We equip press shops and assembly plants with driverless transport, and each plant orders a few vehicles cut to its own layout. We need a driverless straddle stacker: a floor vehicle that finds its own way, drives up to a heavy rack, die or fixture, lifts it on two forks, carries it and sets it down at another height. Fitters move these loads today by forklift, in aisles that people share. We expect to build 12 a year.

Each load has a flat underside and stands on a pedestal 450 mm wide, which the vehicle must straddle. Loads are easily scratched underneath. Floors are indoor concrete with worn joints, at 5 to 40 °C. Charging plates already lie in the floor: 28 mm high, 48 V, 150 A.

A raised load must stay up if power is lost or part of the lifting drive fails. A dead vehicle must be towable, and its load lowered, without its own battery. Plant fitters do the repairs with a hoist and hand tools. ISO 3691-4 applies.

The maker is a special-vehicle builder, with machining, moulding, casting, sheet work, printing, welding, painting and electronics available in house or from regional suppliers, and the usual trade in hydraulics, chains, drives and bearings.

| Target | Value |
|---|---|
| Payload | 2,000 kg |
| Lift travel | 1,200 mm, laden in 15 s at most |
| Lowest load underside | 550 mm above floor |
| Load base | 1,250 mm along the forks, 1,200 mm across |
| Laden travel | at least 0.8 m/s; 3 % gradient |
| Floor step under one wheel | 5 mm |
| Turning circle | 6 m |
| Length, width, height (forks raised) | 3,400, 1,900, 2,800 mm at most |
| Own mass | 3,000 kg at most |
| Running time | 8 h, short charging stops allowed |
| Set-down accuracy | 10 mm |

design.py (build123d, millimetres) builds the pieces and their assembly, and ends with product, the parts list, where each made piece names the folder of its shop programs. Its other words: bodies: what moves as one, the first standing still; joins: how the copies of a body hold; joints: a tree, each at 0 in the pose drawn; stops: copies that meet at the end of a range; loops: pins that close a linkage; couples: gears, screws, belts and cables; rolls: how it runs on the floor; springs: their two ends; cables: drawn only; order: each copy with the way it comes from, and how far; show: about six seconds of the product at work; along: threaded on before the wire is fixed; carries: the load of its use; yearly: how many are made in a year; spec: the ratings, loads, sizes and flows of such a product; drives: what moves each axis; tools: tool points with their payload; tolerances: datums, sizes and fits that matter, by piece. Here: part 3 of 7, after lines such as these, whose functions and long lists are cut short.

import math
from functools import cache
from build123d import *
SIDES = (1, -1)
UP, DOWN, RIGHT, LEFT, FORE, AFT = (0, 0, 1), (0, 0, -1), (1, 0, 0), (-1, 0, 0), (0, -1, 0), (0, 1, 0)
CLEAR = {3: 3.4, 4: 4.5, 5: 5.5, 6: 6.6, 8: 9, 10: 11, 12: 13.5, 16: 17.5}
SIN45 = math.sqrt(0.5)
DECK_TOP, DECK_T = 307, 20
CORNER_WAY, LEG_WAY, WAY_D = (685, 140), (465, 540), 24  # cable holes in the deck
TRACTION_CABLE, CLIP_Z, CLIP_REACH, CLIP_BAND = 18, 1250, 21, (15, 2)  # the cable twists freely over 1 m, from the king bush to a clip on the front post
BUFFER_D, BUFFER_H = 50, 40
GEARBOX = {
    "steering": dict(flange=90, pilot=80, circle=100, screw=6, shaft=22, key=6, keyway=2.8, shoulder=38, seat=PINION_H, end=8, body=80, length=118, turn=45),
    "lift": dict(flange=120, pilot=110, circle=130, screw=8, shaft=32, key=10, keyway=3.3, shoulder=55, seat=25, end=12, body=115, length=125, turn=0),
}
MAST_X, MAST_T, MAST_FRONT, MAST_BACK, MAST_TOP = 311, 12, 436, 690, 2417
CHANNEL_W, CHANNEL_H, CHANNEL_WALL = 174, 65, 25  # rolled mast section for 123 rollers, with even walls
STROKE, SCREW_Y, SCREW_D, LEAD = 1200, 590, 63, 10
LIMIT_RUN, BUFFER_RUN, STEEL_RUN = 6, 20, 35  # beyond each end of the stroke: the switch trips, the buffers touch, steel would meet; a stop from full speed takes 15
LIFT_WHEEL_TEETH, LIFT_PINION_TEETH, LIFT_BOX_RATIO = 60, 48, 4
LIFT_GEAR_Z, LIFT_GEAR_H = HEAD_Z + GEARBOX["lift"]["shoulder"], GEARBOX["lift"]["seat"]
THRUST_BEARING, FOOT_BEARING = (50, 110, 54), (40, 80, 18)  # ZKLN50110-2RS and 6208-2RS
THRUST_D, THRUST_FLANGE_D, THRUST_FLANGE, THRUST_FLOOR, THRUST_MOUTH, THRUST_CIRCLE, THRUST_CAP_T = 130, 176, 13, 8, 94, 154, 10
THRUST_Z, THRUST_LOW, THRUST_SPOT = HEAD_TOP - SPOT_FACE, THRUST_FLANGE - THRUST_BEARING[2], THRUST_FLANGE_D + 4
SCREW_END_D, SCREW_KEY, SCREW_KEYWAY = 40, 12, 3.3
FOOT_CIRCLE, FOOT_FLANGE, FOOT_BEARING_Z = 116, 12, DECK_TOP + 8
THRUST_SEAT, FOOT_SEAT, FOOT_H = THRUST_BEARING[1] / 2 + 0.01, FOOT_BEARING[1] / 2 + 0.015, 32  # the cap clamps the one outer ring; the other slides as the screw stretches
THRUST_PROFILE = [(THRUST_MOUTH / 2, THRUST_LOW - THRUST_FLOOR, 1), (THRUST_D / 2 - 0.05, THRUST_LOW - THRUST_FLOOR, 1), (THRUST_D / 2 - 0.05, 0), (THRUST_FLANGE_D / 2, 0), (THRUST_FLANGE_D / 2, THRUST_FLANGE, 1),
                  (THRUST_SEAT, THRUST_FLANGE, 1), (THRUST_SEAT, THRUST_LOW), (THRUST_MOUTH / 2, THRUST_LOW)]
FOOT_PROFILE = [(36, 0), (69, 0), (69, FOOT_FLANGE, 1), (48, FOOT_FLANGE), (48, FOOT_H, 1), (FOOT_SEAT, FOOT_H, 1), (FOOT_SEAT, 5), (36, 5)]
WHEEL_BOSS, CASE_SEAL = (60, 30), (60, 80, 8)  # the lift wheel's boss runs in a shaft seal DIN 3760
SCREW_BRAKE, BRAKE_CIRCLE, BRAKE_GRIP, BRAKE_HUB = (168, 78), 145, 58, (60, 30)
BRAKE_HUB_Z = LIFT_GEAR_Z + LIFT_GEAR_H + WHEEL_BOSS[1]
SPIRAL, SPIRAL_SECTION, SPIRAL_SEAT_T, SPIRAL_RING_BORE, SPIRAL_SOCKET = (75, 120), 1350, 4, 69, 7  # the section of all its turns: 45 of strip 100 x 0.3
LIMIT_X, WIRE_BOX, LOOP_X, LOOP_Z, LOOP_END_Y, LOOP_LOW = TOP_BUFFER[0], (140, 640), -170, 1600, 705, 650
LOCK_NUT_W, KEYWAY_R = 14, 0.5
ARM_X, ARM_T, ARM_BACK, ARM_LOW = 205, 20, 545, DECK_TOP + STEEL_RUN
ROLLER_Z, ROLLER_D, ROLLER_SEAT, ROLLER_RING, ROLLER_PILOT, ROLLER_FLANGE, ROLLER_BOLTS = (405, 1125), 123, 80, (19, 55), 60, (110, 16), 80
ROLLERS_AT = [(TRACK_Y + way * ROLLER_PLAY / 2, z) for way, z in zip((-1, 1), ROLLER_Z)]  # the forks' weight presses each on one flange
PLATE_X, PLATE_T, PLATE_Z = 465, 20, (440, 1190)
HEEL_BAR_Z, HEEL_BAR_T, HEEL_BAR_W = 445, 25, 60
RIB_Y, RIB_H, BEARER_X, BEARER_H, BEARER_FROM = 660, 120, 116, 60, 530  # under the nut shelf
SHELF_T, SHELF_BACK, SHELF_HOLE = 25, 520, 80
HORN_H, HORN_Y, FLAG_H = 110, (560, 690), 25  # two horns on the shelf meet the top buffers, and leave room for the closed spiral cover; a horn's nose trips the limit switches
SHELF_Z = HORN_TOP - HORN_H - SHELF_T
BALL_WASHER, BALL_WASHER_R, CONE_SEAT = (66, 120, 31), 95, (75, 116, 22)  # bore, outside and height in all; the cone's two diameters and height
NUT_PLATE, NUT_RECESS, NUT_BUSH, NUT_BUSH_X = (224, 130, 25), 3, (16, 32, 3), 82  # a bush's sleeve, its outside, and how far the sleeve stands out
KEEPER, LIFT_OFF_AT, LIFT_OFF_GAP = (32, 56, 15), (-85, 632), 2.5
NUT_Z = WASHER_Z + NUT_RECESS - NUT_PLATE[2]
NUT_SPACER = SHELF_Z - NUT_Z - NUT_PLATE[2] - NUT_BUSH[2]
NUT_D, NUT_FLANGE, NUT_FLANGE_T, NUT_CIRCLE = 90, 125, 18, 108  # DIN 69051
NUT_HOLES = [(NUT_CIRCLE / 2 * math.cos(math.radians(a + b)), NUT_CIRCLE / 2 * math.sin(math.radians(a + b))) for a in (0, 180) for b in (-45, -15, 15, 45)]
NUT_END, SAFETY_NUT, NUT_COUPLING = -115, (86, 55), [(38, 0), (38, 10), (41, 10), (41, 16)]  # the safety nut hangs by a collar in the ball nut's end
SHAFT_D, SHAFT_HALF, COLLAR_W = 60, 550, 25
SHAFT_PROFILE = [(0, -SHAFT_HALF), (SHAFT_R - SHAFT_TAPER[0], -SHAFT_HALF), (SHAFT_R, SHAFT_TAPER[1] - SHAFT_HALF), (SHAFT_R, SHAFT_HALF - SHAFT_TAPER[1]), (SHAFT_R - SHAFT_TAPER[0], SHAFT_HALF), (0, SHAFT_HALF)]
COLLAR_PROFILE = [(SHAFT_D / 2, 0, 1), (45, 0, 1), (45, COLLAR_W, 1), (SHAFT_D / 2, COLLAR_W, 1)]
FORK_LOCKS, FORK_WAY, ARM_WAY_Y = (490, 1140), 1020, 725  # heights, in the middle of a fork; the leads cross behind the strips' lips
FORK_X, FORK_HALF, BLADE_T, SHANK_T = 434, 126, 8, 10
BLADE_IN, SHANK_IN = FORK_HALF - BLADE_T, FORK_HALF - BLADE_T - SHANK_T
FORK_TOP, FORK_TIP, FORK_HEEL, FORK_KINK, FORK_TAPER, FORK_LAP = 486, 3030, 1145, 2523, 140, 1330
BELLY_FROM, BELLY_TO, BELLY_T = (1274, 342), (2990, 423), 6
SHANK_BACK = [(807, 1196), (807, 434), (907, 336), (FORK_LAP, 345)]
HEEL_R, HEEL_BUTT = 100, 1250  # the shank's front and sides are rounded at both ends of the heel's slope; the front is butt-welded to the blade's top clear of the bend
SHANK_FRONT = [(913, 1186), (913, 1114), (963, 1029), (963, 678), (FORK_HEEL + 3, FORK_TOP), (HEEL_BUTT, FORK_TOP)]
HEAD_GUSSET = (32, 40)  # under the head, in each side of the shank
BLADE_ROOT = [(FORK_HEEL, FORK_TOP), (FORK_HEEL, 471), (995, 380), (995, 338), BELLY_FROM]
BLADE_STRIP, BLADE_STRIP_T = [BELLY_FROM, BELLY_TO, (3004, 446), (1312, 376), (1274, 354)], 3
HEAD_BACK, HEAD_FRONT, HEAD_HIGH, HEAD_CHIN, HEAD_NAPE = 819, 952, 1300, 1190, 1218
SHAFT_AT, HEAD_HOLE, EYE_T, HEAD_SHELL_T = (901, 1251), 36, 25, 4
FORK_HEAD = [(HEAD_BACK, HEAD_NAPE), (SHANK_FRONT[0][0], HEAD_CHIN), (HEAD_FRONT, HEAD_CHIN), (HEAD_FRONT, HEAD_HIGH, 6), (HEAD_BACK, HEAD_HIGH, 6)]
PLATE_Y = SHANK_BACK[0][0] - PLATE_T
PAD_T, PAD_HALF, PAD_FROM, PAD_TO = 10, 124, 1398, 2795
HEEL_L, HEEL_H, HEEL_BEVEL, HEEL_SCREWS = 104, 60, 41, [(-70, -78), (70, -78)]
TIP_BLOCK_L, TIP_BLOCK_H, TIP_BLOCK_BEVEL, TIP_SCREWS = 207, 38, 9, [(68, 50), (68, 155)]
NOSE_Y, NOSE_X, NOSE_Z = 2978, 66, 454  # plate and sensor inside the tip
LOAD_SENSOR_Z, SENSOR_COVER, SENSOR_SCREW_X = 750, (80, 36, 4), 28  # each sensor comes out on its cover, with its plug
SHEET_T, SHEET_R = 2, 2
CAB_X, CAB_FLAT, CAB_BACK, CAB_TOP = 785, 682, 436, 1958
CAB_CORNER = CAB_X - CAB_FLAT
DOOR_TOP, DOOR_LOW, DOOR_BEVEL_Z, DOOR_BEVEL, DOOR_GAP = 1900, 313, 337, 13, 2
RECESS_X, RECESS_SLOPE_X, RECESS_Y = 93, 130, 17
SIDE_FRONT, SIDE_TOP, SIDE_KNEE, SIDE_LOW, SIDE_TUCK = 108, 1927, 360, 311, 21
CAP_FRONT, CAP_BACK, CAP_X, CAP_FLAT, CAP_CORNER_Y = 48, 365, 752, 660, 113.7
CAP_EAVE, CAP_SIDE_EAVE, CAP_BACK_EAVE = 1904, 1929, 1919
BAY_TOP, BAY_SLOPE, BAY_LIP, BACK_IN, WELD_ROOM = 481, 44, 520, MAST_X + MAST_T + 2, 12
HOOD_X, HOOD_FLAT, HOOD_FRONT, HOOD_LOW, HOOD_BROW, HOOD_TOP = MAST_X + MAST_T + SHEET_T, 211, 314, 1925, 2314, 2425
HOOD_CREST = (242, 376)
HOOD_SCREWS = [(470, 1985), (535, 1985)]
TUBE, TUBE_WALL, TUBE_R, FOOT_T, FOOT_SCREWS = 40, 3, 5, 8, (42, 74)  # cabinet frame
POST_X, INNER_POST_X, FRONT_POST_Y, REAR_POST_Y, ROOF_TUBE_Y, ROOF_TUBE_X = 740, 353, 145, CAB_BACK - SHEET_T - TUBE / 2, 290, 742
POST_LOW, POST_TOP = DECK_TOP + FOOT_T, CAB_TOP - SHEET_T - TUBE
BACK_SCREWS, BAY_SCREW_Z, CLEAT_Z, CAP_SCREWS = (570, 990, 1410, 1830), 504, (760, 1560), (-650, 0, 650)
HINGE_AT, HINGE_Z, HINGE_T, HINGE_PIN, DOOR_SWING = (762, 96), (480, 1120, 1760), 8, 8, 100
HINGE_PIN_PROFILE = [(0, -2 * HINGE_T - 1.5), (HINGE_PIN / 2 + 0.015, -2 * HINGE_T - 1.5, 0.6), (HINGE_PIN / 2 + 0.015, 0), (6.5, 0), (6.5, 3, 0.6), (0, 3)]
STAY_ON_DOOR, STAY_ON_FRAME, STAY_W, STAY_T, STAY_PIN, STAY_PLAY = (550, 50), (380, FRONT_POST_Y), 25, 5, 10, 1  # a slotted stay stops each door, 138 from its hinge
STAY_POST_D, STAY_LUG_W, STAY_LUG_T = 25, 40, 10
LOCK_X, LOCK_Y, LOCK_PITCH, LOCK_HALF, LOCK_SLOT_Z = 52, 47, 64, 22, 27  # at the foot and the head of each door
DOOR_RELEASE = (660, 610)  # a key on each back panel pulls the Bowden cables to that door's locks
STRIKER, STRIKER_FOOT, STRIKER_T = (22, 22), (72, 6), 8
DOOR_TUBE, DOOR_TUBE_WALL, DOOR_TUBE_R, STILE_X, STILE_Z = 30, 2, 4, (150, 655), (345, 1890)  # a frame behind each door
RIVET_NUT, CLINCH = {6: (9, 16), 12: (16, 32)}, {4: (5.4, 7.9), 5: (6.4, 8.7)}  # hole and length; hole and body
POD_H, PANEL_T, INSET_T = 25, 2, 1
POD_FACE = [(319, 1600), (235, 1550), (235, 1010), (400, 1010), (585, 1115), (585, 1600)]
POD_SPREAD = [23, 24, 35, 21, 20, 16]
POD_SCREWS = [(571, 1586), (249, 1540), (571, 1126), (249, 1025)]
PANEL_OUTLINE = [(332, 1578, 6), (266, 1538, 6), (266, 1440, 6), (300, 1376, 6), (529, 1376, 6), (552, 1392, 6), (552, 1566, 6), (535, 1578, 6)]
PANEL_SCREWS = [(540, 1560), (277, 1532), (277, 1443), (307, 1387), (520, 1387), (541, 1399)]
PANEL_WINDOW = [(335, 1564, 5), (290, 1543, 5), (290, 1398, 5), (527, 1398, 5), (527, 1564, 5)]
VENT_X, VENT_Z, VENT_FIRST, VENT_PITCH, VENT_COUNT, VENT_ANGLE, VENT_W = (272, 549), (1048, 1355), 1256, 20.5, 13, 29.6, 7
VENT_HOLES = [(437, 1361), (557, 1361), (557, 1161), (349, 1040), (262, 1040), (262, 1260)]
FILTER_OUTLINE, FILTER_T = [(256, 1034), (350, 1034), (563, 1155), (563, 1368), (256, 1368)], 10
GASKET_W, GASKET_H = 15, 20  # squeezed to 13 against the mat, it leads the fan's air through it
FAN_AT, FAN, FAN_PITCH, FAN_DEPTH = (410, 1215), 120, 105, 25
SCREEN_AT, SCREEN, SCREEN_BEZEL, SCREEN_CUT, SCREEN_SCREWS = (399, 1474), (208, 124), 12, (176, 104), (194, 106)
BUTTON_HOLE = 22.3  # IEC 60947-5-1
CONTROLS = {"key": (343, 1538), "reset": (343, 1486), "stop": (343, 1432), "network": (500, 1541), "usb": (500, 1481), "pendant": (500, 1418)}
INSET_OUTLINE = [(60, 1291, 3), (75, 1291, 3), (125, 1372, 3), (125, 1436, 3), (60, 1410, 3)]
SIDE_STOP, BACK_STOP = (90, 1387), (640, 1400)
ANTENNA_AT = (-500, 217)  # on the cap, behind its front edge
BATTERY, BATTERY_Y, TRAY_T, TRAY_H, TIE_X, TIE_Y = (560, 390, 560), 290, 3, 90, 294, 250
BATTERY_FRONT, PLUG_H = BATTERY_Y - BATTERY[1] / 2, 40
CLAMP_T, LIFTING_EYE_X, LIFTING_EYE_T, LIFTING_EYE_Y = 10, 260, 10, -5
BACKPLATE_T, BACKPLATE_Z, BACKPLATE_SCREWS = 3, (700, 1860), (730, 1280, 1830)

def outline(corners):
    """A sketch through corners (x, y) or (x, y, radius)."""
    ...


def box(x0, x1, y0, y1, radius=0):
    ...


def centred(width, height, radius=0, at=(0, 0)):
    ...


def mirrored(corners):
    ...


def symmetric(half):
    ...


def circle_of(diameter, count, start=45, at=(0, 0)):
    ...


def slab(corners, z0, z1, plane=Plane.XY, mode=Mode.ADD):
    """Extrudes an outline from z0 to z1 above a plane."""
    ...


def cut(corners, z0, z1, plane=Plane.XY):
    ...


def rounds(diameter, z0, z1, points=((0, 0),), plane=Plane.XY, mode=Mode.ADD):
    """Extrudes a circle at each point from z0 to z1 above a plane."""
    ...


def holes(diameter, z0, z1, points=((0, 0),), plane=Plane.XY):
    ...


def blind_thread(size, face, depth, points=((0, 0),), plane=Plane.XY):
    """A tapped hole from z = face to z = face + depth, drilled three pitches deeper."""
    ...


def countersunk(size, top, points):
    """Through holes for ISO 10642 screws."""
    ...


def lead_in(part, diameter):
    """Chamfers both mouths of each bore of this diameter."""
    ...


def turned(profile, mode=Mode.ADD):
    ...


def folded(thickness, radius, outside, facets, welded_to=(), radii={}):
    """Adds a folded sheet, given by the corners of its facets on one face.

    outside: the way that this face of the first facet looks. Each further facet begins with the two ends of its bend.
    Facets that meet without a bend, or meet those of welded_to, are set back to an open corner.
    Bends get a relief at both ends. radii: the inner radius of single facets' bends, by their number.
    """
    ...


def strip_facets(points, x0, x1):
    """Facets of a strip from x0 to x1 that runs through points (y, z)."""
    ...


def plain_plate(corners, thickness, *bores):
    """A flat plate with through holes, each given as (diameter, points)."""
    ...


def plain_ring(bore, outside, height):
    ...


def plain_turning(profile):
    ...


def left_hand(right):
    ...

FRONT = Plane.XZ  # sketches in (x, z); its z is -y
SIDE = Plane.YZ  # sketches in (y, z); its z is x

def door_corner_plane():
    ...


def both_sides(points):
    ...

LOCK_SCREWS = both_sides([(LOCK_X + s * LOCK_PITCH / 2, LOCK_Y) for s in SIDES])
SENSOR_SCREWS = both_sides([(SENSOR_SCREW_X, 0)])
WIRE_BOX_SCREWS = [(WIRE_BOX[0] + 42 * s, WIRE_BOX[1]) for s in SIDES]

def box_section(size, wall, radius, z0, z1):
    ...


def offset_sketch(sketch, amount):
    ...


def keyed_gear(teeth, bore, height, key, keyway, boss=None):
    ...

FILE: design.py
@cache
def make_screw_brake():
    """Its friction plate lies on z = 0. The rotor, splined on the hub, is inside the unit."""
    (diameter, height), screws = SCREW_BRAKE, circle_of(BRAKE_CIRCLE, 3, 90)
    with BuildPart() as part:
        turned([(BRAKE_HUB[0] / 2 + 0.05, 0), (diameter / 2, 0), (diameter / 2, height, 2), (BRAKE_HUB[0] / 2 + 0.05, height, 1)])
        holes(CLEAR[8], 0, height, screws)
        holes(15, BRAKE_GRIP, height, screws)
    return part.part


@cache
def make_brake_hub():
    diameter, height = BRAKE_HUB
    with BuildPart() as part:
        turned([(SCREW_END_D / 2, 0, 0.5), (diameter / 2, 0), (diameter / 2, height, 1), (SCREW_END_D / 2, height)])
        cut(box(0, SCREW_END_D / 2 + SCREW_KEYWAY, -SCREW_KEY / 2, SCREW_KEY / 2), 0, height)  # keyway DIN 6885
    return part.part


SPIRAL_SPIGOT_PROFILE = [(SPIRAL_RING_BORE / 2, -5), (SHELF_HOLE / 2 - 0.6, -5, 0.5), (SHELF_HOLE / 2 - 0.6, 0), (48, 0), (48, SPIRAL_SEAT_T), (SPIRAL[0] / 2 - 0.5, SPIRAL_SEAT_T), (SPIRAL[0] / 2 - 0.5, 20, 1), (SPIRAL_RING_BORE / 2, 20)]
SPIRAL_CUP_PROFILE = [(SPIRAL[1] / 2 + 0.5, -20, 1), (SPIRAL[1] / 2 + 4, -20), (SPIRAL[1] / 2 + 4, 0), (THRUST_MOUTH / 2 - 0.1, 0), (THRUST_MOUTH / 2 - 0.1, SPIRAL_SOCKET, 0.5), (SAFETY_NUT[0] / 2 + 0.1, SPIRAL_SOCKET, 0.5),
                      (SAFETY_NUT[0] / 2 + 0.1, 0), (SPIRAL_RING_BORE / 2, 0), (SPIRAL_RING_BORE / 2, -SPIRAL_SEAT_T), (SPIRAL[1] / 2 + 0.5, -SPIRAL_SEAT_T)]
SPIRAL_ENDS = [(DECK_TOP + FOOT_H, NUT_Z + NUT_END - SAFETY_NUT[1]), (SHELF_Z + SHELF_T, THRUST_Z + THRUST_LOW - THRUST_FLOOR)]  # the faces that spigot and cup lie on, under and over the nut


@cache
def make_spiral_spigot():
    """Stands in the foot housing, or in the nut shelf."""
    return plain_turning(SPIRAL_SPIGOT_PROFILE)


@cache
def make_spiral_cup():
    """Its rim fits round the safety nut, or into the thrust housing."""
    return plain_turning(SPIRAL_CUP_PROFILE)


@cache
def make_spiral_cover(low, high):
    (bore, outside), length = SPIRAL, high - low - 2 * SPIRAL_SEAT_T
    wall = round(SPIRAL_SECTION / length, 1)
    return plain_turning([(bore / 2, 0), (bore / 2 + wall, 0), (outside / 2, length), (outside / 2 - wall, length)])


@cache
def make_thrust_housing():
    with BuildPart() as part:
        turned(THRUST_PROFILE)
        holes(CLEAR[10], 0, THRUST_FLANGE, circle_of(THRUST_CIRCLE, 6, 0))
    return part.part


@cache
def make_thrust_cap():
    with BuildPart() as part:
        rounds(THRUST_FLANGE_D, 0, THRUST_CAP_T)
        holes(THRUST_MOUTH, 0, THRUST_CAP_T)
        holes(CLEAR[10], 0, THRUST_CAP_T, circle_of(THRUST_CIRCLE, 6, 0))
    return part.part


@cache
def make_foot_housing():
    with BuildPart() as part:
        turned(FOOT_PROFILE)
        holes(CLEAR[10], 0, FOOT_FLANGE, circle_of(FOOT_CIRCLE, 4))
    return part.part


@cache
def make_lift_wheel():
    return keyed_gear(LIFT_WHEEL_TEETH, SCREW_END_D, LIFT_GEAR_H, SCREW_KEY, SCREW_KEYWAY, WHEEL_BOSS)


@cache
def make_lift_pinion():
    g = GEARBOX["lift"]
    return keyed_gear(LIFT_PINION_TEETH, g["shaft"], LIFT_GEAR_H, g["key"], g["keyway"])


SCREW_TOP = BRAKE_HUB_Z + BRAKE_HUB[1] - 0.5

@cache
def make_ball_screw():
    foot, head, r = FOOT_BEARING_Z + FOOT_BEARING[2], THRUST_Z + THRUST_LOW, SCREW_D / 2
    journal, seat, end = FOOT_BEARING[0] / 2 + 0.005, THRUST_BEARING[0] / 2 - 0.005, SCREW_END_D / 2  # k6 and h5
    with BuildPart() as part:
        turned([(0, FOOT_BEARING_Z - 3), (journal, FOOT_BEARING_Z - 3, 1), (journal, foot), (journal + 5, foot), (journal + 5, foot + 10), (r, foot + 10, 2), (r, head, 1),
                (seat, head), (seat, LIFT_GEAR_Z, 0.5), (end, LIFT_GEAR_Z), (end, SCREW_TOP, 0.5), (0, SCREW_TOP)])
        for z, height in ((LIFT_GEAR_Z, LIFT_GEAR_H), (BRAKE_HUB_Z, BRAKE_HUB[1])):  # a key DIN 6885 for the wheel, and one for the brake
            slab(box(0, end + SCREW_KEYWAY - 0.4, -SCREW_KEY / 2 + 0.01, SCREW_KEY / 2 - 0.01), z + 2, z + height - 2)
        holes(12, SCREW_TOP - 24, SCREW_TOP)
    return part.part


@cache
def make_ball_nut():
    """The flange's upper face on z = 0."""
    r = SCREW_D / 2 + 0.05
    with BuildPart() as part:
        turned([(r, NUT_END + NUT_COUPLING[-1][1]), *[(x, NUT_END + z) for x, z in NUT_COUPLING[::-1]], (NUT_D / 2, NUT_END, 2), (NUT_D / 2, -NUT_FLANGE_T),
                (NUT_FLANGE / 2, -NUT_FLANGE_T, 1), (NUT_FLANGE / 2, 0), (NUT_D / 2 - 0.02, 0), (NUT_D / 2 - 0.02, 16, 1), (r, 16)])
        holes(CLEAR[10], -NUT_FLANGE_T, 0, NUT_HOLES)
        holes(6, -NUT_FLANGE_T, 8 - NUT_FLANGE_T, [(0, NUT_CIRCLE / 2)])  # grease port
    return part.part


@cache
def make_safety_nut():
    r, (outside, length) = SCREW_D / 2 + 0.5, SAFETY_NUT
    return plain_turning([(x, NUT_END + z, *edge) for x, z, *edge in [(r, -length), (outside / 2, -length, 1), (outside / 2, 0), *NUT_COUPLING, (r, NUT_COUPLING[-1][1])]])


@cache
def make_lock_nut():
    with BuildPart() as part:
        turned([(25, 0), (30.5, 0), (35, 2.5), (35, LOCK_NUT_W), (25, LOCK_NUT_W)])
        for turn in range(0, 360, 90):
            cut(box(32.5, 36, -3, 3), 0, LOCK_NUT_W, Plane.XY.rotated((0, 0, turn)))
    return part.part


@cache
def make_buffer():
    return plain_turning([(0, -15), (5, -15, 0.6), (5, 0), (BUFFER_D / 2, 0), (BUFFER_D / 2, BUFFER_H, 3), (0, BUFFER_H)])


@cache
def make_barrel_sensor(reach=12):
    """An M12 sensor, screwed in to the depth that it needs: its lock nut bears on z = 0, its face looks along +z, its plug is at z = -32."""
    with BuildPart() as part:
        turned([(0, -32), (5, -32), (5, -16), (6, -16), (6, reach, 0.5), (0, reach)])
        hexagon(17, 0, 4)
    return part.part


@cache
def make_wire_encoder():
    with BuildPart() as part:
        slab(centred(100, 50, 5), 0, 4)
        slab(centred(64, 50, 5), 4, 84)
        rounds(12, 84, 100, [(15, 0)])
        rounds(14, 84, 94, [(-15, -10)])
        holes(CLEAR[6], 0, 4, [(x - WIRE_BOX[0], 0) for x, _ in WIRE_BOX_SCREWS])
    return part.part


# ======================================================================== Carriage

ROLLER_SCREWS = [p for at in ROLLERS_AT for p in centred(ROLLER_BOLTS, ROLLER_BOLTS, at=at)]


@cache
def make_carriage_arm():
    rest, top, (sy, sz) = DECK_TOP + BUFFER_H + BUFFER_RUN, ROLLER_Z[1] + 58, SHAFT_AT
    corners = [(ARM_BACK, ARM_LOW, 10), (MAST_BACK - 10, ARM_LOW), (MAST_BACK + 25, rest), (PLATE_Y, rest, 10), (PLATE_Y, PLATE_Z[1]), (sy + 60, PLATE_Z[1], 55),
               (sy + 60, sz + 61, 55), (PLATE_Y, sz + 61, 40), (MAST_BACK + 15, top, 25), (ARM_BACK, top, 10)]
    with BuildPart() as part:
        slab(corners, 0, ARM_T)
        cut(box(ARM_BACK + 55, PLATE_Y - 65, 530, SHELF_Z - RIB_H - 15, 40), 0, ARM_T)
        cut(box(PLATE_Y - HEEL_BAR_W, PLATE_Y, HEEL_BAR_Z - 0.3, HEEL_BAR_Z + HEEL_BAR_T + 0.3), 0, ARM_T)
        holes(WAY_D, 0, ARM_T, [(ARM_WAY_Y, FORK_WAY)])
        holes(SHAFT_D, 0, ARM_T, [SHAFT_AT])
        holes(ROLLER_PILOT, 0, ARM_T, ROLLERS_AT)
        lead_in(part, SHAFT_D)
        holes(CLEAR[12], 0, ARM_T, ROLLER_SCREWS)
    return part.part


@cache
def make_carriage_plate():
    with BuildPart() as part:
        slab(box(-PLATE_X, PLATE_X, *PLATE_Z, 15), 0, PLATE_T)
        cut(box(50 - ARM_X, ARM_X - 50, 560, SHELF_Z - BEARER_H - 15, 40), 0, PLATE_T)
        for s in SIDES:
            cut(box(s * (ARM_X + 65), s * (PLATE_X - 60), 560, 900, 40), 0, PLATE_T)
        holes(CLEAR[12], 0, PLATE_T, both_sides([(FORK_X, z) for z in FORK_LOCKS]))
        holes(WAY_D, 0, PLATE_T, both_sides([(FORK_X, FORK_WAY)]))
    return part.part


@cache
def make_heel_bar():
    """Backs the carriage plate from side to side, where the forks' heels push with 15 kN each."""
    return plain_plate(symmetric([(PLATE_X - 15, PLATE_Y), (PLATE_X - 15, PLATE_Y - 25), (ARM_X + ARM_T + 40, PLATE_Y - HEEL_BAR_W)]), HEEL_BAR_T)


@cache
def make_shelf_rib():
    """Joins the arms under the nut shelf, and carries its bearers; y = 0 is the shelf's underside."""
    with BuildPart() as part:
        slab(box(-ARM_X, ARM_X, -RIB_H, 0), 0, ARM_T)
        for s in SIDES:
            cut(box(s * (BEARER_X - 0.3), s * (BEARER_X + ARM_T + 0.3), -BEARER_H, 0), 0, ARM_T)
    return part.part


@cache
def make_shelf_bearer():
    return plain_plate([(BEARER_FROM, 0), (PLATE_Y, 0), (PLATE_Y, -BEARER_H), (SCREW_Y, -BEARER_H), (BEARER_FROM, -20)], ARM_T)


NUT_SCREWS, NUT_BOLTS = [(x, SCREW_Y + y) for x, y in NUT_HOLES], both_sides([(NUT_BUSH_X, SCREW_Y)])


@cache
def make_nut_shelf():
    """Its corners are cut back, clear of the limit switches."""
    half = BEARER_X + ARM_T + 10
    corners = symmetric([(LIMIT_X - 35, SHELF_BACK, 10), (LIMIT_X - 20, BEARER_FROM, 10), (half, BEARER_FROM, 8), (half, 605, 15), (ARM_X, 605), (ARM_X, PLATE_Y)])
    return plain_plate(corners, SHELF_T, (SHELF_HOLE, [(0, SCREW_Y)]), (10, NUT_BOLTS), (12, [LIFT_OFF_AT]), (WAY_D, [(LOOP_X, LOOP_END_Y)]))


@cache
def make_buffer_horn():
    """Stands on y = 0."""
    (front, back), nose = HORN_Y, HORN_H - FLAG_H
    return plain_plate([(front, 0), (back, 0), (back - 15, HORN_H), (SHELF_BACK, HORN_H), (SHELF_BACK, nose), (SHELF_BACK + 20, nose, 5), (front, nose - 30, 10)], SHELF_T)


@cache
def make_nut_keeper():
    return plain_plate(centred(*KEEPER[:2], 5), KEEPER[2], (CLEAR[10], [(0, 0)]))


@cache
def make_nut_plate():
    """Screwed onto the ball nut's flange; the conical seat lies in its recess."""
    t = NUT_PLATE[2]
    with BuildPart() as part:
        slab(centred(*NUT_PLATE[:2], 20), 0, t)
        holes(NUT_D, 0, t)
        holes(BALL_WASHER[1] + 0.2, t - NUT_RECESS, t)
        holes(NUT_BUSH[1], 0, t, both_sides([(NUT_BUSH_X, 0)]))
        holes(10, 0, t, NUT_HOLES)
    return part.part


CONE_RISE = math.tan(math.radians(30))


@cache
def make_conical_seat():
    (bore, mouth, height), r = CONE_SEAT, BALL_WASHER[1] / 2
    return plain_turning([(bore / 2, 0), (r, 0, 1), (r, height), (mouth / 2, height), (bore / 2, height - (mouth - bore) / 2 * CONE_RISE)])


@cache
def make_spherical_washer():
    """It lies in its seat, whose underside is z = 0."""
    bore, outside, height = BALL_WASHER
    with BuildPart() as part:
        rounds(outside, 0, height)
        with Locations((0, 0, CONE_SEAT[2] - CONE_SEAT[1] / 2 * CONE_RISE + BALL_WASHER_R * math.hypot(1, CONE_RISE))):
            Sphere(BALL_WASHER_R, mode=Mode.INTERSECT)
        holes(bore, 0, height)
    return part.part


@cache
def make_nut_bush():
    (sleeve, outside, out), t = NUT_BUSH, NUT_PLATE[2]
    return plain_turning([(5.1, -out), (sleeve / 2, -out), (sleeve / 2, 0), (outside / 2 + 0.02, 0, 0.5), (outside / 2 + 0.02, t, 0.5), (sleeve / 2, t), (sleeve / 2, t + out), (5.1, t + out)])


@cache
def make_nut_spacer():
    return plain_ring(CLEAR[10], NUT_BUSH[0], NUT_SPACER)


@cache
def make_roller_stub():
    """The flange's face on z = 0."""
    end, (flange, t), seat = MAST_X - CHANNEL_WALL - ARM_X - ARM_T - 0.2, ROLLER_FLANGE, ROLLER_SEAT / 2
    near, far = ROLLER_RING[0] - 0.1, ROLLER_RING[1] + 0.1
    with BuildPart() as part:
        slab(centred(flange, flange, 6), 0, t)
        turned([(0, -15), (ROLLER_PILOT / 2 - 0.02, -15, 1), (ROLLER_PILOT / 2 - 0.02, 0), (seat + 5, 0), (seat + 5, near), (seat, near), (seat, far), (seat + 5, far), (seat + 5, end - 3), (0, end - 3)])
        rounds(40, -12, 12, [(0, end - 20)], FRONT)
        holes(12, 0, t, centred(ROLLER_BOLTS, ROLLER_BOLTS))
    return part.part


@cache
def make_roller():
    (near, far), bore = ROLLER_RING, ROLLER_SEAT / 2 + 0.05
    return plain_turning([(bore, near), (ROLLER_D / 2, near, 2), (ROLLER_D / 2, far, 2), (bore, far)])


@cache
def make_fork_shaft():
    return plain_turning(SHAFT_PROFILE)


@cache
def make_collar():
    with BuildPart() as part:
        turned(COLLAR_PROFILE)
        holes(10, 0, 50, [(0, COLLAR_W / 2)], SIDE)
    return part.part


# ======================================================================== Forks

def taper_x(y):
    """How far the inner side of a fork has moved outward at y."""
    return FORK_TAPER * max(y - FORK_KINK, 0) / (FORK_TIP - FORK_KINK)


def belly_z(y):
    return BELLY_FROM[1] + (BELLY_TO[1] - BELLY_FROM[1]) * (y - BELLY_FROM[0]) / (BELLY_TO[0] - BELLY_FROM[0])


def blade_plan(y0, y1, half, gap=0):
    return [(half, y0), (half, y1), (taper_x(y1) - half + gap, y1), (-half, FORK_KINK - 5 * gap), (-half, y0)]


BELLY_ANGLE = math.degrees(math.atan2(BELLY_TO[1] - BELLY_FROM[1], BELLY_TO[0] - BELLY_FROM[0]))
BELLY_START, SHANK_FACE = FORK_LAP + 0.3, SHANK_FRONT[2][0]
HEEL_RAMP = HEEL_H * math.tan(math.radians(HEEL_BEVEL))


@cache
def make_shank_side():
    (chin_y, chin_z), (reach, drop) = FORK_HEAD[1], HEAD_GUSSET
    gusset = [(chin_y, chin_z - drop), (chin_y + reach, chin_z)]
    heel = [(*corner, HEEL_R) for corner in SHANK_FRONT[4:2:-1]]
    return plain_plate([*SHANK_BACK, (FORK_LAP, FORK_TOP), *heel, *SHANK_FRONT[2:0:-1], *gusset, *FORK_HEAD[1::-1]], SHANK_T)


@cache
def make_shank_back():
    with BuildPart() as part:
        folded(BLADE_T, 18, (0, -1, 0), strip_facets(SHANK_BACK, -SHANK_IN, SHANK_IN))
        holes(CLEAR[12], -SHANK_BACK[0][0] - BLADE_T, -SHANK_BACK[0][0], [(0, z) for z in FORK_LOCKS], FRONT)
        holes(WAY_D, -SHANK_BACK[0][0] - BLADE_T, -SHANK_BACK[0][0], [(0, FORK_WAY)], FRONT)
    return part.part


@cache
def make_shank_front():
    with BuildPart() as part:
        folded(BLADE_T, 18, (0, 1, 0), strip_facets(SHANK_FRONT, -SHANK_IN, SHANK_IN), radii={3: HEEL_R, 4: HEEL_R})
        holes(WAY_D, -SHANK_FACE, BLADE_T - SHANK_FACE, [(0, LOAD_SENSOR_Z)], FRONT)
        holes(5, -SHANK_FACE, BLADE_T - SHANK_FACE, [(x, LOAD_SENSOR_Z) for x, _ in SENSOR_SCREWS], FRONT)
    return part.part


@cache
def make_blade_side():
    return plain_plate([*BLADE_ROOT, BELLY_TO, (FORK_TIP, FORK_TOP)], BLADE_T)


@cache
def make_blade_strip():
    return plain_plate(BLADE_STRIP, BLADE_STRIP_T)


@cache
def make_right_blade_flank():
    kink = [(FORK_KINK, belly_z(FORK_KINK)), (FORK_KINK, FORK_TOP)]
    facets = [[*kink, *BLADE_ROOT], [*kink, (FORK_TIP, FORK_TOP), BELLY_TO]]
    with BuildPart() as part:
        folded(BLADE_T, 18, (-1, 0, 0), [[(taper_x(y) - FORK_HALF, y, z) for y, z in facet] for facet in facets])
    return part.part


@cache
def make_left_blade_flank():
    return left_hand(make_right_blade_flank())


@cache
def make_blade_top():
    screws = [(x, PAD_FROM + y) for x, y in HEEL_SCREWS] + [(x, PAD_TO + y) for x, y in TIP_SCREWS]
    tongue = [(-SHANK_IN, FORK_LAP), (-SHANK_IN, HEEL_BUTT), (SHANK_IN, HEEL_BUTT), (SHANK_IN, FORK_LAP)]  # between the shank's sides
    return plain_plate([*blade_plan(FORK_LAP, FORK_TIP - 6, BLADE_IN, 0.8), *tongue], BLADE_T, (8, screws))


@cache
def make_blade_belly():
    run = math.cos(math.radians(BELLY_ANGLE))
    return plain_plate([(x, (y - BELLY_START) / run) for x, y in blade_plan(BELLY_START, BELLY_TO[0] - 2, BLADE_IN, 1)], BELLY_T)


@cache
def make_blade_nose():
    end = NOSE_Y + BELLY_T
    return plain_plate(box(taper_x(end) - BLADE_IN + 1, BLADE_IN, belly_z(end) + BELLY_T + 1, FORK_TOP - BLADE_T), BELLY_T, (WAY_D, [(NOSE_X, NOSE_Z)]), (5, [(NOSE_X + x, NOSE_Z) for x, _ in SENSOR_SCREWS]))


@cache
def make_sensor_cover():
    return plain_plate(centred(*SENSOR_COVER[:2], 4), SENSOR_COVER[2], (12, [(0, 0)]), (CLEAR[5], SENSOR_SCREWS))


@cache
def make_fork_eye():
    with BuildPart() as part:
        slab(FORK_HEAD, 0, EYE_T)
        holes(SHAFT_D, 0, EYE_T, [SHAFT_AT])
        lead_in(part, SHAFT_D)
    return part.part


@cache
def make_head_end():
    return plain_plate(FORK_HEAD, BLADE_T, (HEAD_HOLE, [SHAFT_AT]))


@cache
def make_head_shell():
    path = [(HEAD_BACK, HEAD_NAPE), (HEAD_BACK, HEAD_HIGH), (HEAD_FRONT, HEAD_HIGH), (HEAD_FRONT, HEAD_CHIN)]
    with BuildPart() as part:
        folded(HEAD_SHELL_T, 4, (0, -1, 0), strip_facets(path, EYE_T - BLADE_IN, BLADE_IN - EYE_T))
    return part.part


@cache
def make_fork_pad():
    return plain_plate(blade_plan(PAD_FROM, PAD_TO, PAD_HALF), PAD_T)


@cache
def make_heel_block():
    with BuildPart() as part:
        slab([(-HEEL_L, 0), (0, 0), (-HEEL_RAMP, HEEL_H), (-HEEL_L, HEEL_H)], -PAD_HALF, PAD_HALF, SIDE)
        countersunk(8, HEEL_H, HEEL_SCREWS)
    return part.part


TIP_BLOCK_PLAN = [(PAD_HALF, 0), (PAD_HALF, TIP_BLOCK_L), (round(taper_x(PAD_TO + TIP_BLOCK_L) - PAD_HALF), TIP_BLOCK_L), (round(taper_x(PAD_TO) - PAD_HALF), 0)]


@cache
def make_right_tip_block():
    with BuildPart() as part:
        slab(TIP_BLOCK_PLAN, 0, TIP_BLOCK_H)
        chamfer(part.edges().group_by(Axis.Z)[-1], TIP_BLOCK_BEVEL)
        countersunk(8, TIP_BLOCK_H, TIP_SCREWS)
    return part.part


@cache
def make_left_tip_block():
    return left_hand(make_right_tip_block())


# ======================================================================== Cabinet frame

POST_LENGTH = POST_TOP - POST_LOW
SIDE_RAIL_LENGTH, BACK_RAIL_LENGTH = REAR_POST_Y - FRONT_POST_Y - TUBE, POST_X - INNER_POST_X - TUBE


def frame_tube(length, front=(), back=()):
    """Along z, with holes for rivet nuts at the given heights in its -y and +y walls."""
    with BuildPart() as part:
        box_section(TUBE, TUBE_WALL, TUBE_R, 0, length)
        for way, heights in ((1, front), (-1, back)):
            if heights:
                holes(RIVET_NUT[6][0], way * (TUBE / 2 - TUBE_WALL), way * TUBE / 2, [(0, z) for z in heights], FRONT)
    return part.part


@cache
def make_front_post():
    return frame_tube(POST_LENGTH, [z - POST_LOW for z in CLEAT_Z], [CLIP_Z - POST_LOW])


@cache
def make_rear_post():
    return frame_tube(POST_LENGTH, [z - POST_LOW for z in BACKPLATE_SCREWS], [z - POST_LOW for z in (BAY_SCREW_Z, *BACK_SCREWS)])


@cache
def make_side_rail():
    return frame_tube(SIDE_RAIL_LENGTH, front=[SIDE_RAIL_LENGTH / 2])  # the hole vents it


@cache
def make_back_rail():
    return frame_tube(BACK_RAIL_LENGTH, front=[BACK_RAIL_LENGTH / 2])


@cache
def make_roof_tube():
    return frame_tube(2 * ROOF_TUBE_X, back=[ROOF_TUBE_X + x for x in CAP_SCREWS])


@cache
def make_post_foot():
    return plain_plate(box(-TUBE / 2, TUBE / 2, -TUBE / 2, FOOT_SCREWS[1] + 16, 4), FOOT_T, (CLEAR[8], [(0, y) for y in FOOT_SCREWS]))


@cache
def make_lock_bracket():
    return plain_plate(box(-100, 100, LOCK_Y - 15, FRONT_POST_Y + TUBE / 2 - TUBE_R, 5), FOOT_T, (6, LOCK_SCREWS))


HINGE_REACH = (CAB_FLAT - HINGE_AT[0] + HINGE_AT[1]) * SIN45 - SHEET_T  # from the pin to the inside of the door
STAY_OPEN = Vector(HINGE_AT) + (Vector(STAY_ON_DOOR) - Vector(HINGE_AT)).rotate(Axis.Z, DOOR_SWING)
STAY_SLOT = [round((Vector(p) - Vector(STAY_ON_FRAME)).length, 1) for p in (STAY_ON_DOOR, STAY_OPEN)]  # where the frame's pin lies with the door shut, and open
STAY_TOP = STILE_Z[1] - DOOR_TUBE
STAY_MID = STAY_TOP - STAY_PLAY - STAY_T / 2 + 0.1
STILE_LENGTH, DOOR_RAIL_LENGTH = STILE_Z[1] - STILE_Z[0], STILE_X[1] - STILE_X[0] - DOOR_TUBE


@cache
def make_frame_leaf():
    """The origin is on the hinge pin. The open door's sheet passes clear of it."""
    a, post_x, post_y = math.radians(DOOR_SWING - 45), POST_X - HINGE_AT[0], FRONT_POST_Y - TUBE / 2 - HINGE_AT[1]
    on_door = lambda out, along: (out * math.cos(a) - along * math.sin(a), out * math.sin(a) + along * math.cos(a))
    with BuildPart() as part:
        slab([on_door(7.5, 0), on_door(7.5, 23), (post_x + 12, post_y), (post_x - 15, post_y), (post_x - 15, -10, 8), (0, -7.5)], 0, HINGE_T)
        rounds(17, 0, HINGE_T)
        holes(HINGE_PIN, 0, HINGE_T)
    return part.part


@cache
def make_door_leaf():
    """The origin is on the hinge pin; x runs along the door's corner face. It reaches to the door's stile."""
    on_leaf = lambda x, y: tuple(Vector(x - HINGE_AT[0], y - HINGE_AT[1]).rotate(Axis.Z, -45))[:2]
    stile, eye = STILE_X[1] + DOOR_TUBE / 2, 10
    root = [on_leaf(stile, DOOR_TUBE - SHEET_T), on_leaf(stile, SHEET_T), on_leaf(CAB_FLAT - 4, SHEET_T), (-120, -HINGE_REACH)]
    return plain_plate([*root, (eye, -HINGE_REACH), (eye, eye, 8), (-60, eye)], HINGE_T, (HINGE_PIN + 0.2, [(0, 0)]))


@cache
def make_door_stay():
    """The origin is on the door's pin."""
    (shut, wide), width = STAY_SLOT, STAY_PIN + 0.3
    with BuildPart() as part:
        slab(box(-STAY_W / 2, wide + STAY_W * 0.7, -STAY_W / 2, STAY_W / 2, 10), 0, STAY_T)
        holes(width, 0, STAY_T)
        with BuildSketch():
            with Locations(((shut - 6 + wide - 0.15) / 2, 0)):
                SlotCenterToCenter(wide - 0.15 - shut + 6, width)
        extrude(amount=STAY_T, mode=Mode.SUBTRACT)
    return part.part


@cache
def make_stay_lug():
    """Welded to the back of the door's top rail; the origin is on the stay's pin."""
    root = SHEET_T + DOOR_TUBE - STAY_ON_DOOR[1]
    return plain_plate([(-STAY_LUG_W / 2, root), (STAY_LUG_W / 2, root), (14, 14, 10), (-14, 14, 10)], STAY_LUG_T, (8, [(0, 0)]))


STAY_POST_PROFILE = [(0, 0), (STAY_POST_D / 2, 0, 0.5), (STAY_POST_D / 2, POST_TOP - STAY_TOP, 0.5), (0, POST_TOP - STAY_TOP)]


@cache
def make_stay_post():
    """Hangs from the roof tube; its lower end is z = 0."""
    with BuildPart() as part:
        turned(STAY_POST_PROFILE)
        blind_thread(8, 0, 18)
    return part.part


@cache
def make_shoulder_screw():
    """Its shoulder seats on z = 0."""
    neck = STAY_T + STAY_PLAY
    with BuildPart() as part:
        turned([*shank(8, 12), (STAY_PIN / 2 - 0.02, 0), (STAY_PIN / 2 - 0.02, neck), (8, neck), (8, neck + 7, 0.6), (0, neck + 7)])
        hexagon(5, neck + 3, neck + 7, Mode.SUBTRACT)
    return part.part


@cache
def make_door_stile():
    with BuildPart() as part:
        box_section(DOOR_TUBE, DOOR_TUBE_WALL, DOOR_TUBE_R, 0, STILE_LENGTH)
    return part.part


@cache
def make_door_rail():
    with BuildPart() as part:
        box_section(DOOR_TUBE, DOOR_TUBE_WALL, DOOR_TUBE_R, 0, DOOR_RAIL_LENGTH)
        holes(6, DOOR_TUBE / 2 - DOOR_TUBE_WALL, DOOR_TUBE / 2, [(0, DOOR_RAIL_LENGTH / 2)], FRONT)  # vent
    return part.part


@cache
def make_door_striker():
    """An eye for the lock's claw. Its foot, behind y = 0, spreads the pull on the door's sheet."""
    (width, length), (span, foot) = STRIKER, STRIKER_FOOT
    with BuildPart() as part:
        slab(symmetric([(span / 2, -foot), (span / 2, 0), (width / 2, 0, 2), (width / 2, length, 6)]), 0, STRIKER_T)
        cut(centred(10, 12, 2, (0, length - 12)), 0, STRIKER_T)
    return part.part


@cache
def make_hinge_pin():
    return plain_turning(HINGE_PIN_PROFILE)


@cache
def make_side_cleat():
    x, y = CAB_X - SHEET_T, FRONT_POST_Y - TUBE / 2 - SHEET_T
    with BuildPart() as part:
        folded(SHEET_T, SHEET_R, (0, -1, 0), [[(px, y, pz) for px, pz in box(POST_X - 15, x, -50, 50)], [(x, y, -50), (x, y, 50), (x, y + 30, 50), (x, y + 30, -50)]])
        holes(CLEAR[6], -y - SHEET_T, -y, [(POST_X, 0)], FRONT)
    return part.part


# ======================================================================== Cabinet skin

FAN_SCREWS = centred(FAN_PITCH, FAN_PITCH, at=FAN_AT)


def door_blank():
    edge, lip = CAB_CORNER - DOOR_GAP, DOOR_BEVEL * (RECESS_SLOPE_X - RECESS_X) / RECESS_Y
    on_corner = lambda y, z: (CAB_FLAT + y, y, z)
    front = [(x, 0, z) for x, z in box(RECESS_SLOPE_X, CAB_FLAT, DOOR_BEVEL_Z, DOOR_TOP)]
    corner = [on_corner(*p) for p in [(0, DOOR_BEVEL_Z), (0, DOOR_TOP), (edge, SIDE_TOP - 4), (edge, SIDE_KNEE + 4), (edge - SIDE_TUCK - 2, DOOR_LOW), (DOOR_BEVEL, DOOR_LOW)]]
    slope = [(RECESS_SLOPE_X, 0, DOOR_BEVEL_Z), (RECESS_SLOPE_X, 0, DOOR_TOP), (RECESS_X, RECESS_Y, DOOR_TOP), (RECESS_X, RECESS_Y, DOOR_LOW), (RECESS_SLOPE_X - lip, DOOR_BEVEL, DOOR_LOW)]
    recess = [(RECESS_X, RECESS_Y, DOOR_LOW), (RECESS_X, RECESS_Y, DOOR_TOP), (DOOR_GAP, RECESS_Y, DOOR_TOP), (DOOR_GAP, RECESS_Y, DOOR_LOW)]
    turn_in = [(DOOR_GAP, y, z) for y, z in [(RECESS_Y, DOOR_LOW), (RECESS_Y, DOOR_TOP), (RECESS_Y + 18, DOOR_TOP), (RECESS_Y + 18, DOOR_LOW)]]
    bevel = [(RECESS_SLOPE_X, 0, DOOR_BEVEL_Z), (CAB_FLAT, 0, DOOR_BEVEL_Z), on_corner(DOOR_BEVEL, DOOR_LOW), (RECESS_SLOPE_X - lip, DOOR_BEVEL, DOOR_LOW)]
    folded(SHEET_T, SHEET_R, (0, -1, 0), [front, corner, slope, recess, turn_in, bevel])
    cut(PANEL_WINDOW, -SHEET_T, 0, FRONT)
    holes(FAN - 4, -SHEET_T, 0, [FAN_AT], FRONT)
    holes(CLINCH[4][0], -SHEET_T, 0, FAN_SCREWS, FRONT)
    holes(7.1, -SHEET_T, 0, POD_SCREWS, FRONT)


@cache
def make_right_door():
    with BuildPart() as part:
        door_blank()
    return part.part


@cache
def make_left_door():
    with BuildPart() as part:
        door_blank()
        holes(BUTTON_HOLE, -SHEET_T, 0, [SIDE_STOP], door_corner_plane())
        mirror(about=Plane.YZ, mode=Mode.REPLACE)
    return part.part


@cache
def make_door_inset():
    return plain_plate(INSET_OUTLINE, INSET_T)


@cache
def make_stop_inset():
    return plain_plate(INSET_OUTLINE, INSET_T, (BUTTON_HOLE, [SIDE_STOP]))


def vent_slots():
    """The ends of each slanted slot, kept within the vent's field."""
    rise, (x0, x1), (z0, z1) = math.tan(math.radians(VENT_ANGLE)), VENT_X, VENT_Z
    for k in range(VENT_COUNT):
        z = VENT_FIRST - k * VENT_PITCH
        yield [(x, z + rise * (x - x0)) for x in (max(x0, x0 + (z0 - z) / rise), min(x1, x0 + (z1 - z) / rise))]


@cache
def make_right_pod():
    sides = list(zip(POD_FACE, [*POD_FACE[1:], POD_FACE[0]]))
    normals = [Vector(q[1] - p[1], p[0] - q[0]).normalized() for p, q in sides]
    rim = []
    for k, (x, z) in enumerate(POD_FACE):
        m, n, a, b = normals[k - 1], normals[k], POD_SPREAD[k - 1], POD_SPREAD[k]
        rim.append((x + (a * n.Y - b * m.Y) / m.cross(n).Z, -SHEET_T, z + (b * m.X - a * n.X) / m.cross(n).Z))
    face = [(x, -POD_H, z) for x, z in POD_FACE]
    with BuildPart() as part:
        folded(SHEET_T, SHEET_R, (0, -1, 0), [face, *[[face[k - 1], face[k], rim[k], rim[k - 1]] for k in range(len(face))]])
        with BuildSketch(FRONT.offset(POD_H)):
            for p, q in vent_slots():
                with Locations(((p[0] + q[0]) / 2, (p[1] + q[1]) / 2)):
                    SlotCenterToCenter(math.dist(p, q), VENT_W, rotation=VENT_ANGLE)
        extrude(amount=-SHEET_T, mode=Mode.SUBTRACT)
        cut(PANEL_WINDOW, POD_H - SHEET_T, POD_H, FRONT)
        holes(CLEAR[5], POD_H - SHEET_T, POD_H, POD_SCREWS, FRONT)
        holes(CLEAR[4], POD_H - SHEET_T, POD_H, VENT_HOLES, FRONT)
        holes(CLINCH[4][0], POD_H - SHEET_T, POD_H, PANEL_SCREWS, FRONT)
    return part.part


@cache
def make_left_pod():
    return left_hand(make_right_pod())


@cache
def make_filter_mat():
    return plain_plate(FILTER_OUTLINE, FILTER_T)


@cache
def make_filter_gasket():
    with BuildPart() as part:
        slab(FILTER_OUTLINE, 0, GASKET_H)
        extrude(offset_sketch(outline(FILTER_OUTLINE), -GASKET_W), amount=GASKET_H, dir=UP, mode=Mode.SUBTRACT)
    return part.part

@cache
def make_control_plate():
    return plain_plate(PANEL_OUTLINE, PANEL_T, (CLEAR[4], PANEL_SCREWS), (BUTTON_HOLE, list(CONTROLS.values())))


@cache
def make_screen_plate():
    with BuildPart() as part:
        slab(PANEL_OUTLINE, 0, PANEL_T)
        cut(centred(*SCREEN_CUT, 2, SCREEN_AT), 0, PANEL_T)
        holes(CLEAR[4], 0, PANEL_T, PANEL_SCREWS + centred(*SCREEN_SCREWS, at=SCREEN_AT))
    return part.part


@cache
def make_right_side():
    x, rear_top = CAB_X, SIDE_TOP - 12
    side = [(x, *p) for p in [(SIDE_FRONT, SIDE_KNEE), (CAB_BACK, SIDE_KNEE), (CAB_BACK, rear_top), (CAB_BACK - 22, SIDE_TOP), (SIDE_FRONT, SIDE_TOP)]]
    back = [(px, CAB_BACK, pz) for px, pz in [(x, BAY_LIP + 2), (x, rear_top - 8), (x - 8, rear_top - 8), (x - 8, rear_top), (BACK_IN, rear_top), (BACK_IN, BAY_LIP + 2)]]
    tuck = [side[0], side[1], (x - SIDE_TUCK, CAB_BACK, SIDE_LOW), (x - SIDE_TUCK, SIDE_FRONT - 3, SIDE_LOW)]  # its front end clears the opening door
    with BuildPart() as part:
        folded(SHEET_T, SHEET_R, (1, 0, 0), [side, back, tuck])
        holes(CLEAR[6], -CAB_BACK, SHEET_T - CAB_BACK, [(px, pz) for px in (POST_X, INNER_POST_X) for pz in BACK_SCREWS], FRONT)
        holes(BUTTON_HOLE, -CAB_BACK, SHEET_T - CAB_BACK, [BACK_STOP, DOOR_RELEASE], FRONT)
    return part.part


@cache
def make_left_side():
    return left_hand(make_right_side())


@cache
def make_right_bay_cover():
    on_slope = lambda x, z: (x, CAB_BACK + (BAY_TOP - z) / math.tan(math.radians(BAY_SLOPE)), z)
    x, y, crown = CAB_X, CAB_BACK + DOOR_GAP, BAY_TOP - 10
    slope = [on_slope(*p) for p in [(BACK_IN, BAY_TOP), (x - 8, BAY_TOP), (x - 8, crown), (x, crown), (x, SIDE_KNEE), (x - SIDE_TUCK, SIDE_LOW), (BACK_IN + WELD_ROOM, SIDE_LOW), (BACK_IN, SIDE_LOW + WELD_ROOM)]]
    lip = [(px, CAB_BACK, pz) for px, pz in box(BACK_IN, x - 8, BAY_TOP, BAY_LIP)]
    gable = [slope[3], slope[4], (x, y, SIDE_KNEE), (x, y, crown - 8)]
    tuck = [gable[2], *[(px, py - 7, pz) for px, py, pz in slope[4:6]], (x - SIDE_TUCK, y, SIDE_LOW)]
    with BuildPart() as part:
        folded(SHEET_T, SHEET_R, (0, 1, 1), [slope, lip, gable, tuck])
        holes(CLEAR[6], -CAB_BACK, SHEET_T - CAB_BACK, [(px, BAY_SCREW_Z) for px in (POST_X, INNER_POST_X)], FRONT)
    return part.part


@cache
def make_left_bay_cover():
    return left_hand(make_right_bay_cover())


CAP_BOLTS = [(x, y) for y in (FRONT_POST_Y, ROOF_TUBE_Y) for x in CAP_SCREWS]


@cache
def make_cap():
    on_back = lambda x, y: (x, y, CAB_TOP + (CAP_BACK_EAVE - CAB_TOP) * (y - CAP_BACK) / (CAB_BACK - CAP_BACK))
    notch, eave_y = HOOD_FLAT + 3 - HOOD_FRONT, CAP_BACK + (CAB_BACK - CAP_BACK) * (CAB_TOP - CAP_SIDE_EAVE) / (CAB_TOP - CAP_BACK_EAVE)
    rim = [(CAP_FLAT, CAP_FRONT), (CAP_X, CAP_CORNER_Y), (CAP_X, CAP_BACK), (CAP_BACK + notch, CAP_BACK), (HOOD_FRONT - 2 + notch, HOOD_FRONT - 2)]
    a, b, c, d, _ = [(*p, CAB_TOP) for p in rim]
    low_a, low_b, low_c = (CAB_FLAT, 0, CAP_EAVE), (CAB_X, CAB_CORNER, CAP_SIDE_EAVE), on_back(CAB_X, eave_y)
    flanks = [[a, b, low_b, low_a], [b, c, low_c, low_b], [d, c, low_c, on_back(CAB_X, CAB_BACK), on_back(HOOD_X + 2, CAB_BACK), on_back(HOOD_X + 2, HOOD_X + 2 - notch)]]
    front = [*mirrored([a]), a, low_a, *mirrored([low_a])]
    with BuildPart() as part:
        folded(SHEET_T, SHEET_R, (0, 0, 1), [[(*p, CAB_TOP) for p in symmetric(rim)], front, *flanks, *map(mirrored, flanks)])
        holes(CLEAR[6], CAB_TOP - SHEET_T, CAB_TOP, CAP_BOLTS)
        holes(BUTTON_HOLE, CAB_TOP - SHEET_T, CAB_TOP, [ANTENNA_AT])
    return part.part


def hood_facets():
    """The facets of the hood's wall and of its lid."""
    shoulder, back = HOOD_FRONT + HOOD_X - HOOD_FLAT, MAST_BACK - 1
    brow, crest, peak, rear = (HOOD_FLAT, HOOD_FRONT, HOOD_BROW), (*HOOD_CREST, HOOD_TOP), (HOOD_X, shoulder, HOOD_TOP), (HOOD_X, back, HOOD_TOP)
    low = lambda p: (*p[:2], HOOD_LOW)
    flanks = [[low(brow), brow, peak, low(peak)], [low(peak), peak, rear, low(rear)]]
    wall = [symmetric([low(brow), brow]), *flanks, *map(mirrored, flanks)]
    lid = [symmetric([crest, peak, rear]), [*mirrored([crest]), crest, brow, *mirrored([brow])], [crest, peak, brow], mirrored([crest, peak, brow])]
    return wall, lid


@cache
def make_hood_wall():
    wall, lid = hood_facets()
    with BuildPart() as part:
        folded(SHEET_T, SHEET_R, (0, -1, 0), wall, welded_to=lid)
        holes(CLEAR[6], -HOOD_X, HOOD_X, HOOD_SCREWS, SIDE)
    return part.part


@cache
def make_hood_lid():
    wall, lid = hood_facets()
    with BuildPart() as part:
        folded(SHEET_T, SHEET_R, (0, 0, 1), lid, welded_to=wall)
    return part.part


# ======================================================================== Controls

@cache
def make_control(kind):
    """A 22 mm panel device: its collar bears on z = 0, its contact block is on -z."""
    head = {
        "key": [(15, 0), (15, 8, 1), (13, 8), (13, 16, 1), (0, 16)],
        "reset": [(15, 0), (15, 26, 1), (12, 26), (12, 29, 1), (0, 29)],
        "stop": [(14, 0), (14, 14), (16, 16), (16, 24), (12, 27), (0, 28)],
        "socket": [(19, 0), (19, 5, 1), (16, 5), (16, 12, 2), (0, 12)],
        "pendant": [(23, 0), (23, 6, 1), (20, 6), (20, 20, 3), (0, 20)],
    }[kind]
    with BuildPart() as part:
        turned([(0, -34), (9.5, -34, 1), (9.5, -14), (11, -14), (11, 0), *head])
        if kind == "key":
            slab(centred(6, 24, 2), 16, 28)
        if kind == "reset":
            slab(centred(32, 32, 2), 0, 9)  # square bezel
            slab(centred(31, 31, 3), 13, 30)  # flip cover
        if kind in ("socket", "pendant"):
            slab(box(-14, 14, 0, head[0][0] + 2, 2), 0, 11)  # hinge of the dust cap
            slab(box(-5, 5, -head[0][0] - 3, 0, 2), 4, 11)  # tab of the dust cap
    return part.part


@cache
def make_control_nut():
    return plain_turning([(11, 0), (14.5, 0), (14.5, 7, 1), (11, 7)])


@cache
def make_touch_screen():
    """The bezel's back on z = 0."""
    with BuildPart() as part:
        slab(centred(*SCREEN, 3), 0, SCREEN_BEZEL)
        cut(centred(SCREEN[0] - 44, SCREEN[1] - 18, at=(-12, 0)), SCREEN_BEZEL - 0.6, SCREEN_BEZEL)
        rounds(7, SCREEN_BEZEL, SCREEN_BEZEL + 1.5, [(SCREEN[0] / 2 - 20, 16 * k) for k in range(-3, 4)])
        slab(centred(SCREEN_CUT[0] - 2, SCREEN_CUT[1] - 2, 3), -42, 0)
        holes(4, 0, 9, centred(*SCREEN_SCREWS))
    return part.part


@cache
def make_fan():
    with BuildPart() as part:
        slab(centred(FAN, FAN, 6), 0, FAN_DEPTH)
        holes(FAN - 6, 0, FAN_DEPTH)
        rounds(44, 2, FAN_DEPTH)
        for turn in range(0, 360, 45):
            slab(box(0, FAN / 2 - 2, -2, 2), FAN_DEPTH - 3, FAN_DEPTH, Plane.XY.rotated((0, 0, turn)))  # finger guard
        holes(CLEAR[4], 0, FAN_DEPTH, centred(FAN_PITCH, FAN_PITCH))
    return part.part


LOCK_FACE = RECESS_Y + SHEET_T + STRIKER_FOOT[1] - LOCK_Y


@cache
def make_door_lock():
    """The striker enters its slot, where a claw holds it and a sprung plunger throws it out; both are inside the unit."""
    with BuildPart() as part:
        slab(centred(LOCK_PITCH + 20, 20, 3), 0, 5)
        slab(box(-LOCK_HALF, LOCK_HALF, LOCK_FACE, 12), 0, 45)
        cut(box(-STRIKER[0] / 2 - 5, STRIKER[0] / 2 + 5, LOCK_FACE, LOCK_FACE + STRIKER[1] + 5), LOCK_SLOT_Z - 6, LOCK_SLOT_Z + 6)
        holes(CLEAR[6], 0, 5, both_sides([(LOCK_PITCH / 2, 0)]))
    return part.part


@cache
def make_antenna():
    return plain_turning([(0, -20), (7, -20), (7, -14), (11, -14), (11, 0), (40, 0), (40, 22, 8), (0, 22)])


# ======================================================================== Battery and electrics

TERMINALS, CONTROL_PLUG, CHARGE_PLUG = [(200, 200), (120, 200)], (-200, 200), (240, 130)


@cache
def make_battery():
    top = BATTERY[2]
    with BuildPart() as part:
        slab(centred(*BATTERY[:2], 12), 0, top)
        for size, (x, y) in (((130, 36), (160, TERMINALS[0][1])), ((40, 30), CONTROL_PLUG), ((36, 64), CHARGE_PLUG)):  # shrouded plugs
            slab(centred(*size, 4, (x, y - BATTERY_Y)), top, top + PLUG_H)
        for s in SIDES:
            cut(centred(130, 30, 12, (s * 160, top - 70)), BATTERY[1] / 2 - 25, BATTERY[1] / 2, FRONT)  # grips
            eye = Plane((s * LIFTING_EYE_X - LIFTING_EYE_T / 2, LIFTING_EYE_Y, top), x_dir=AFT, z_dir=RIGHT)
            slab([(0, 0), (80, 0), (65, 50, 15), (15, 50, 15)], 0, LIFTING_EYE_T, eye)
            holes(25, 0, LIFTING_EYE_T, [(40, 25)], eye)
    return part.part
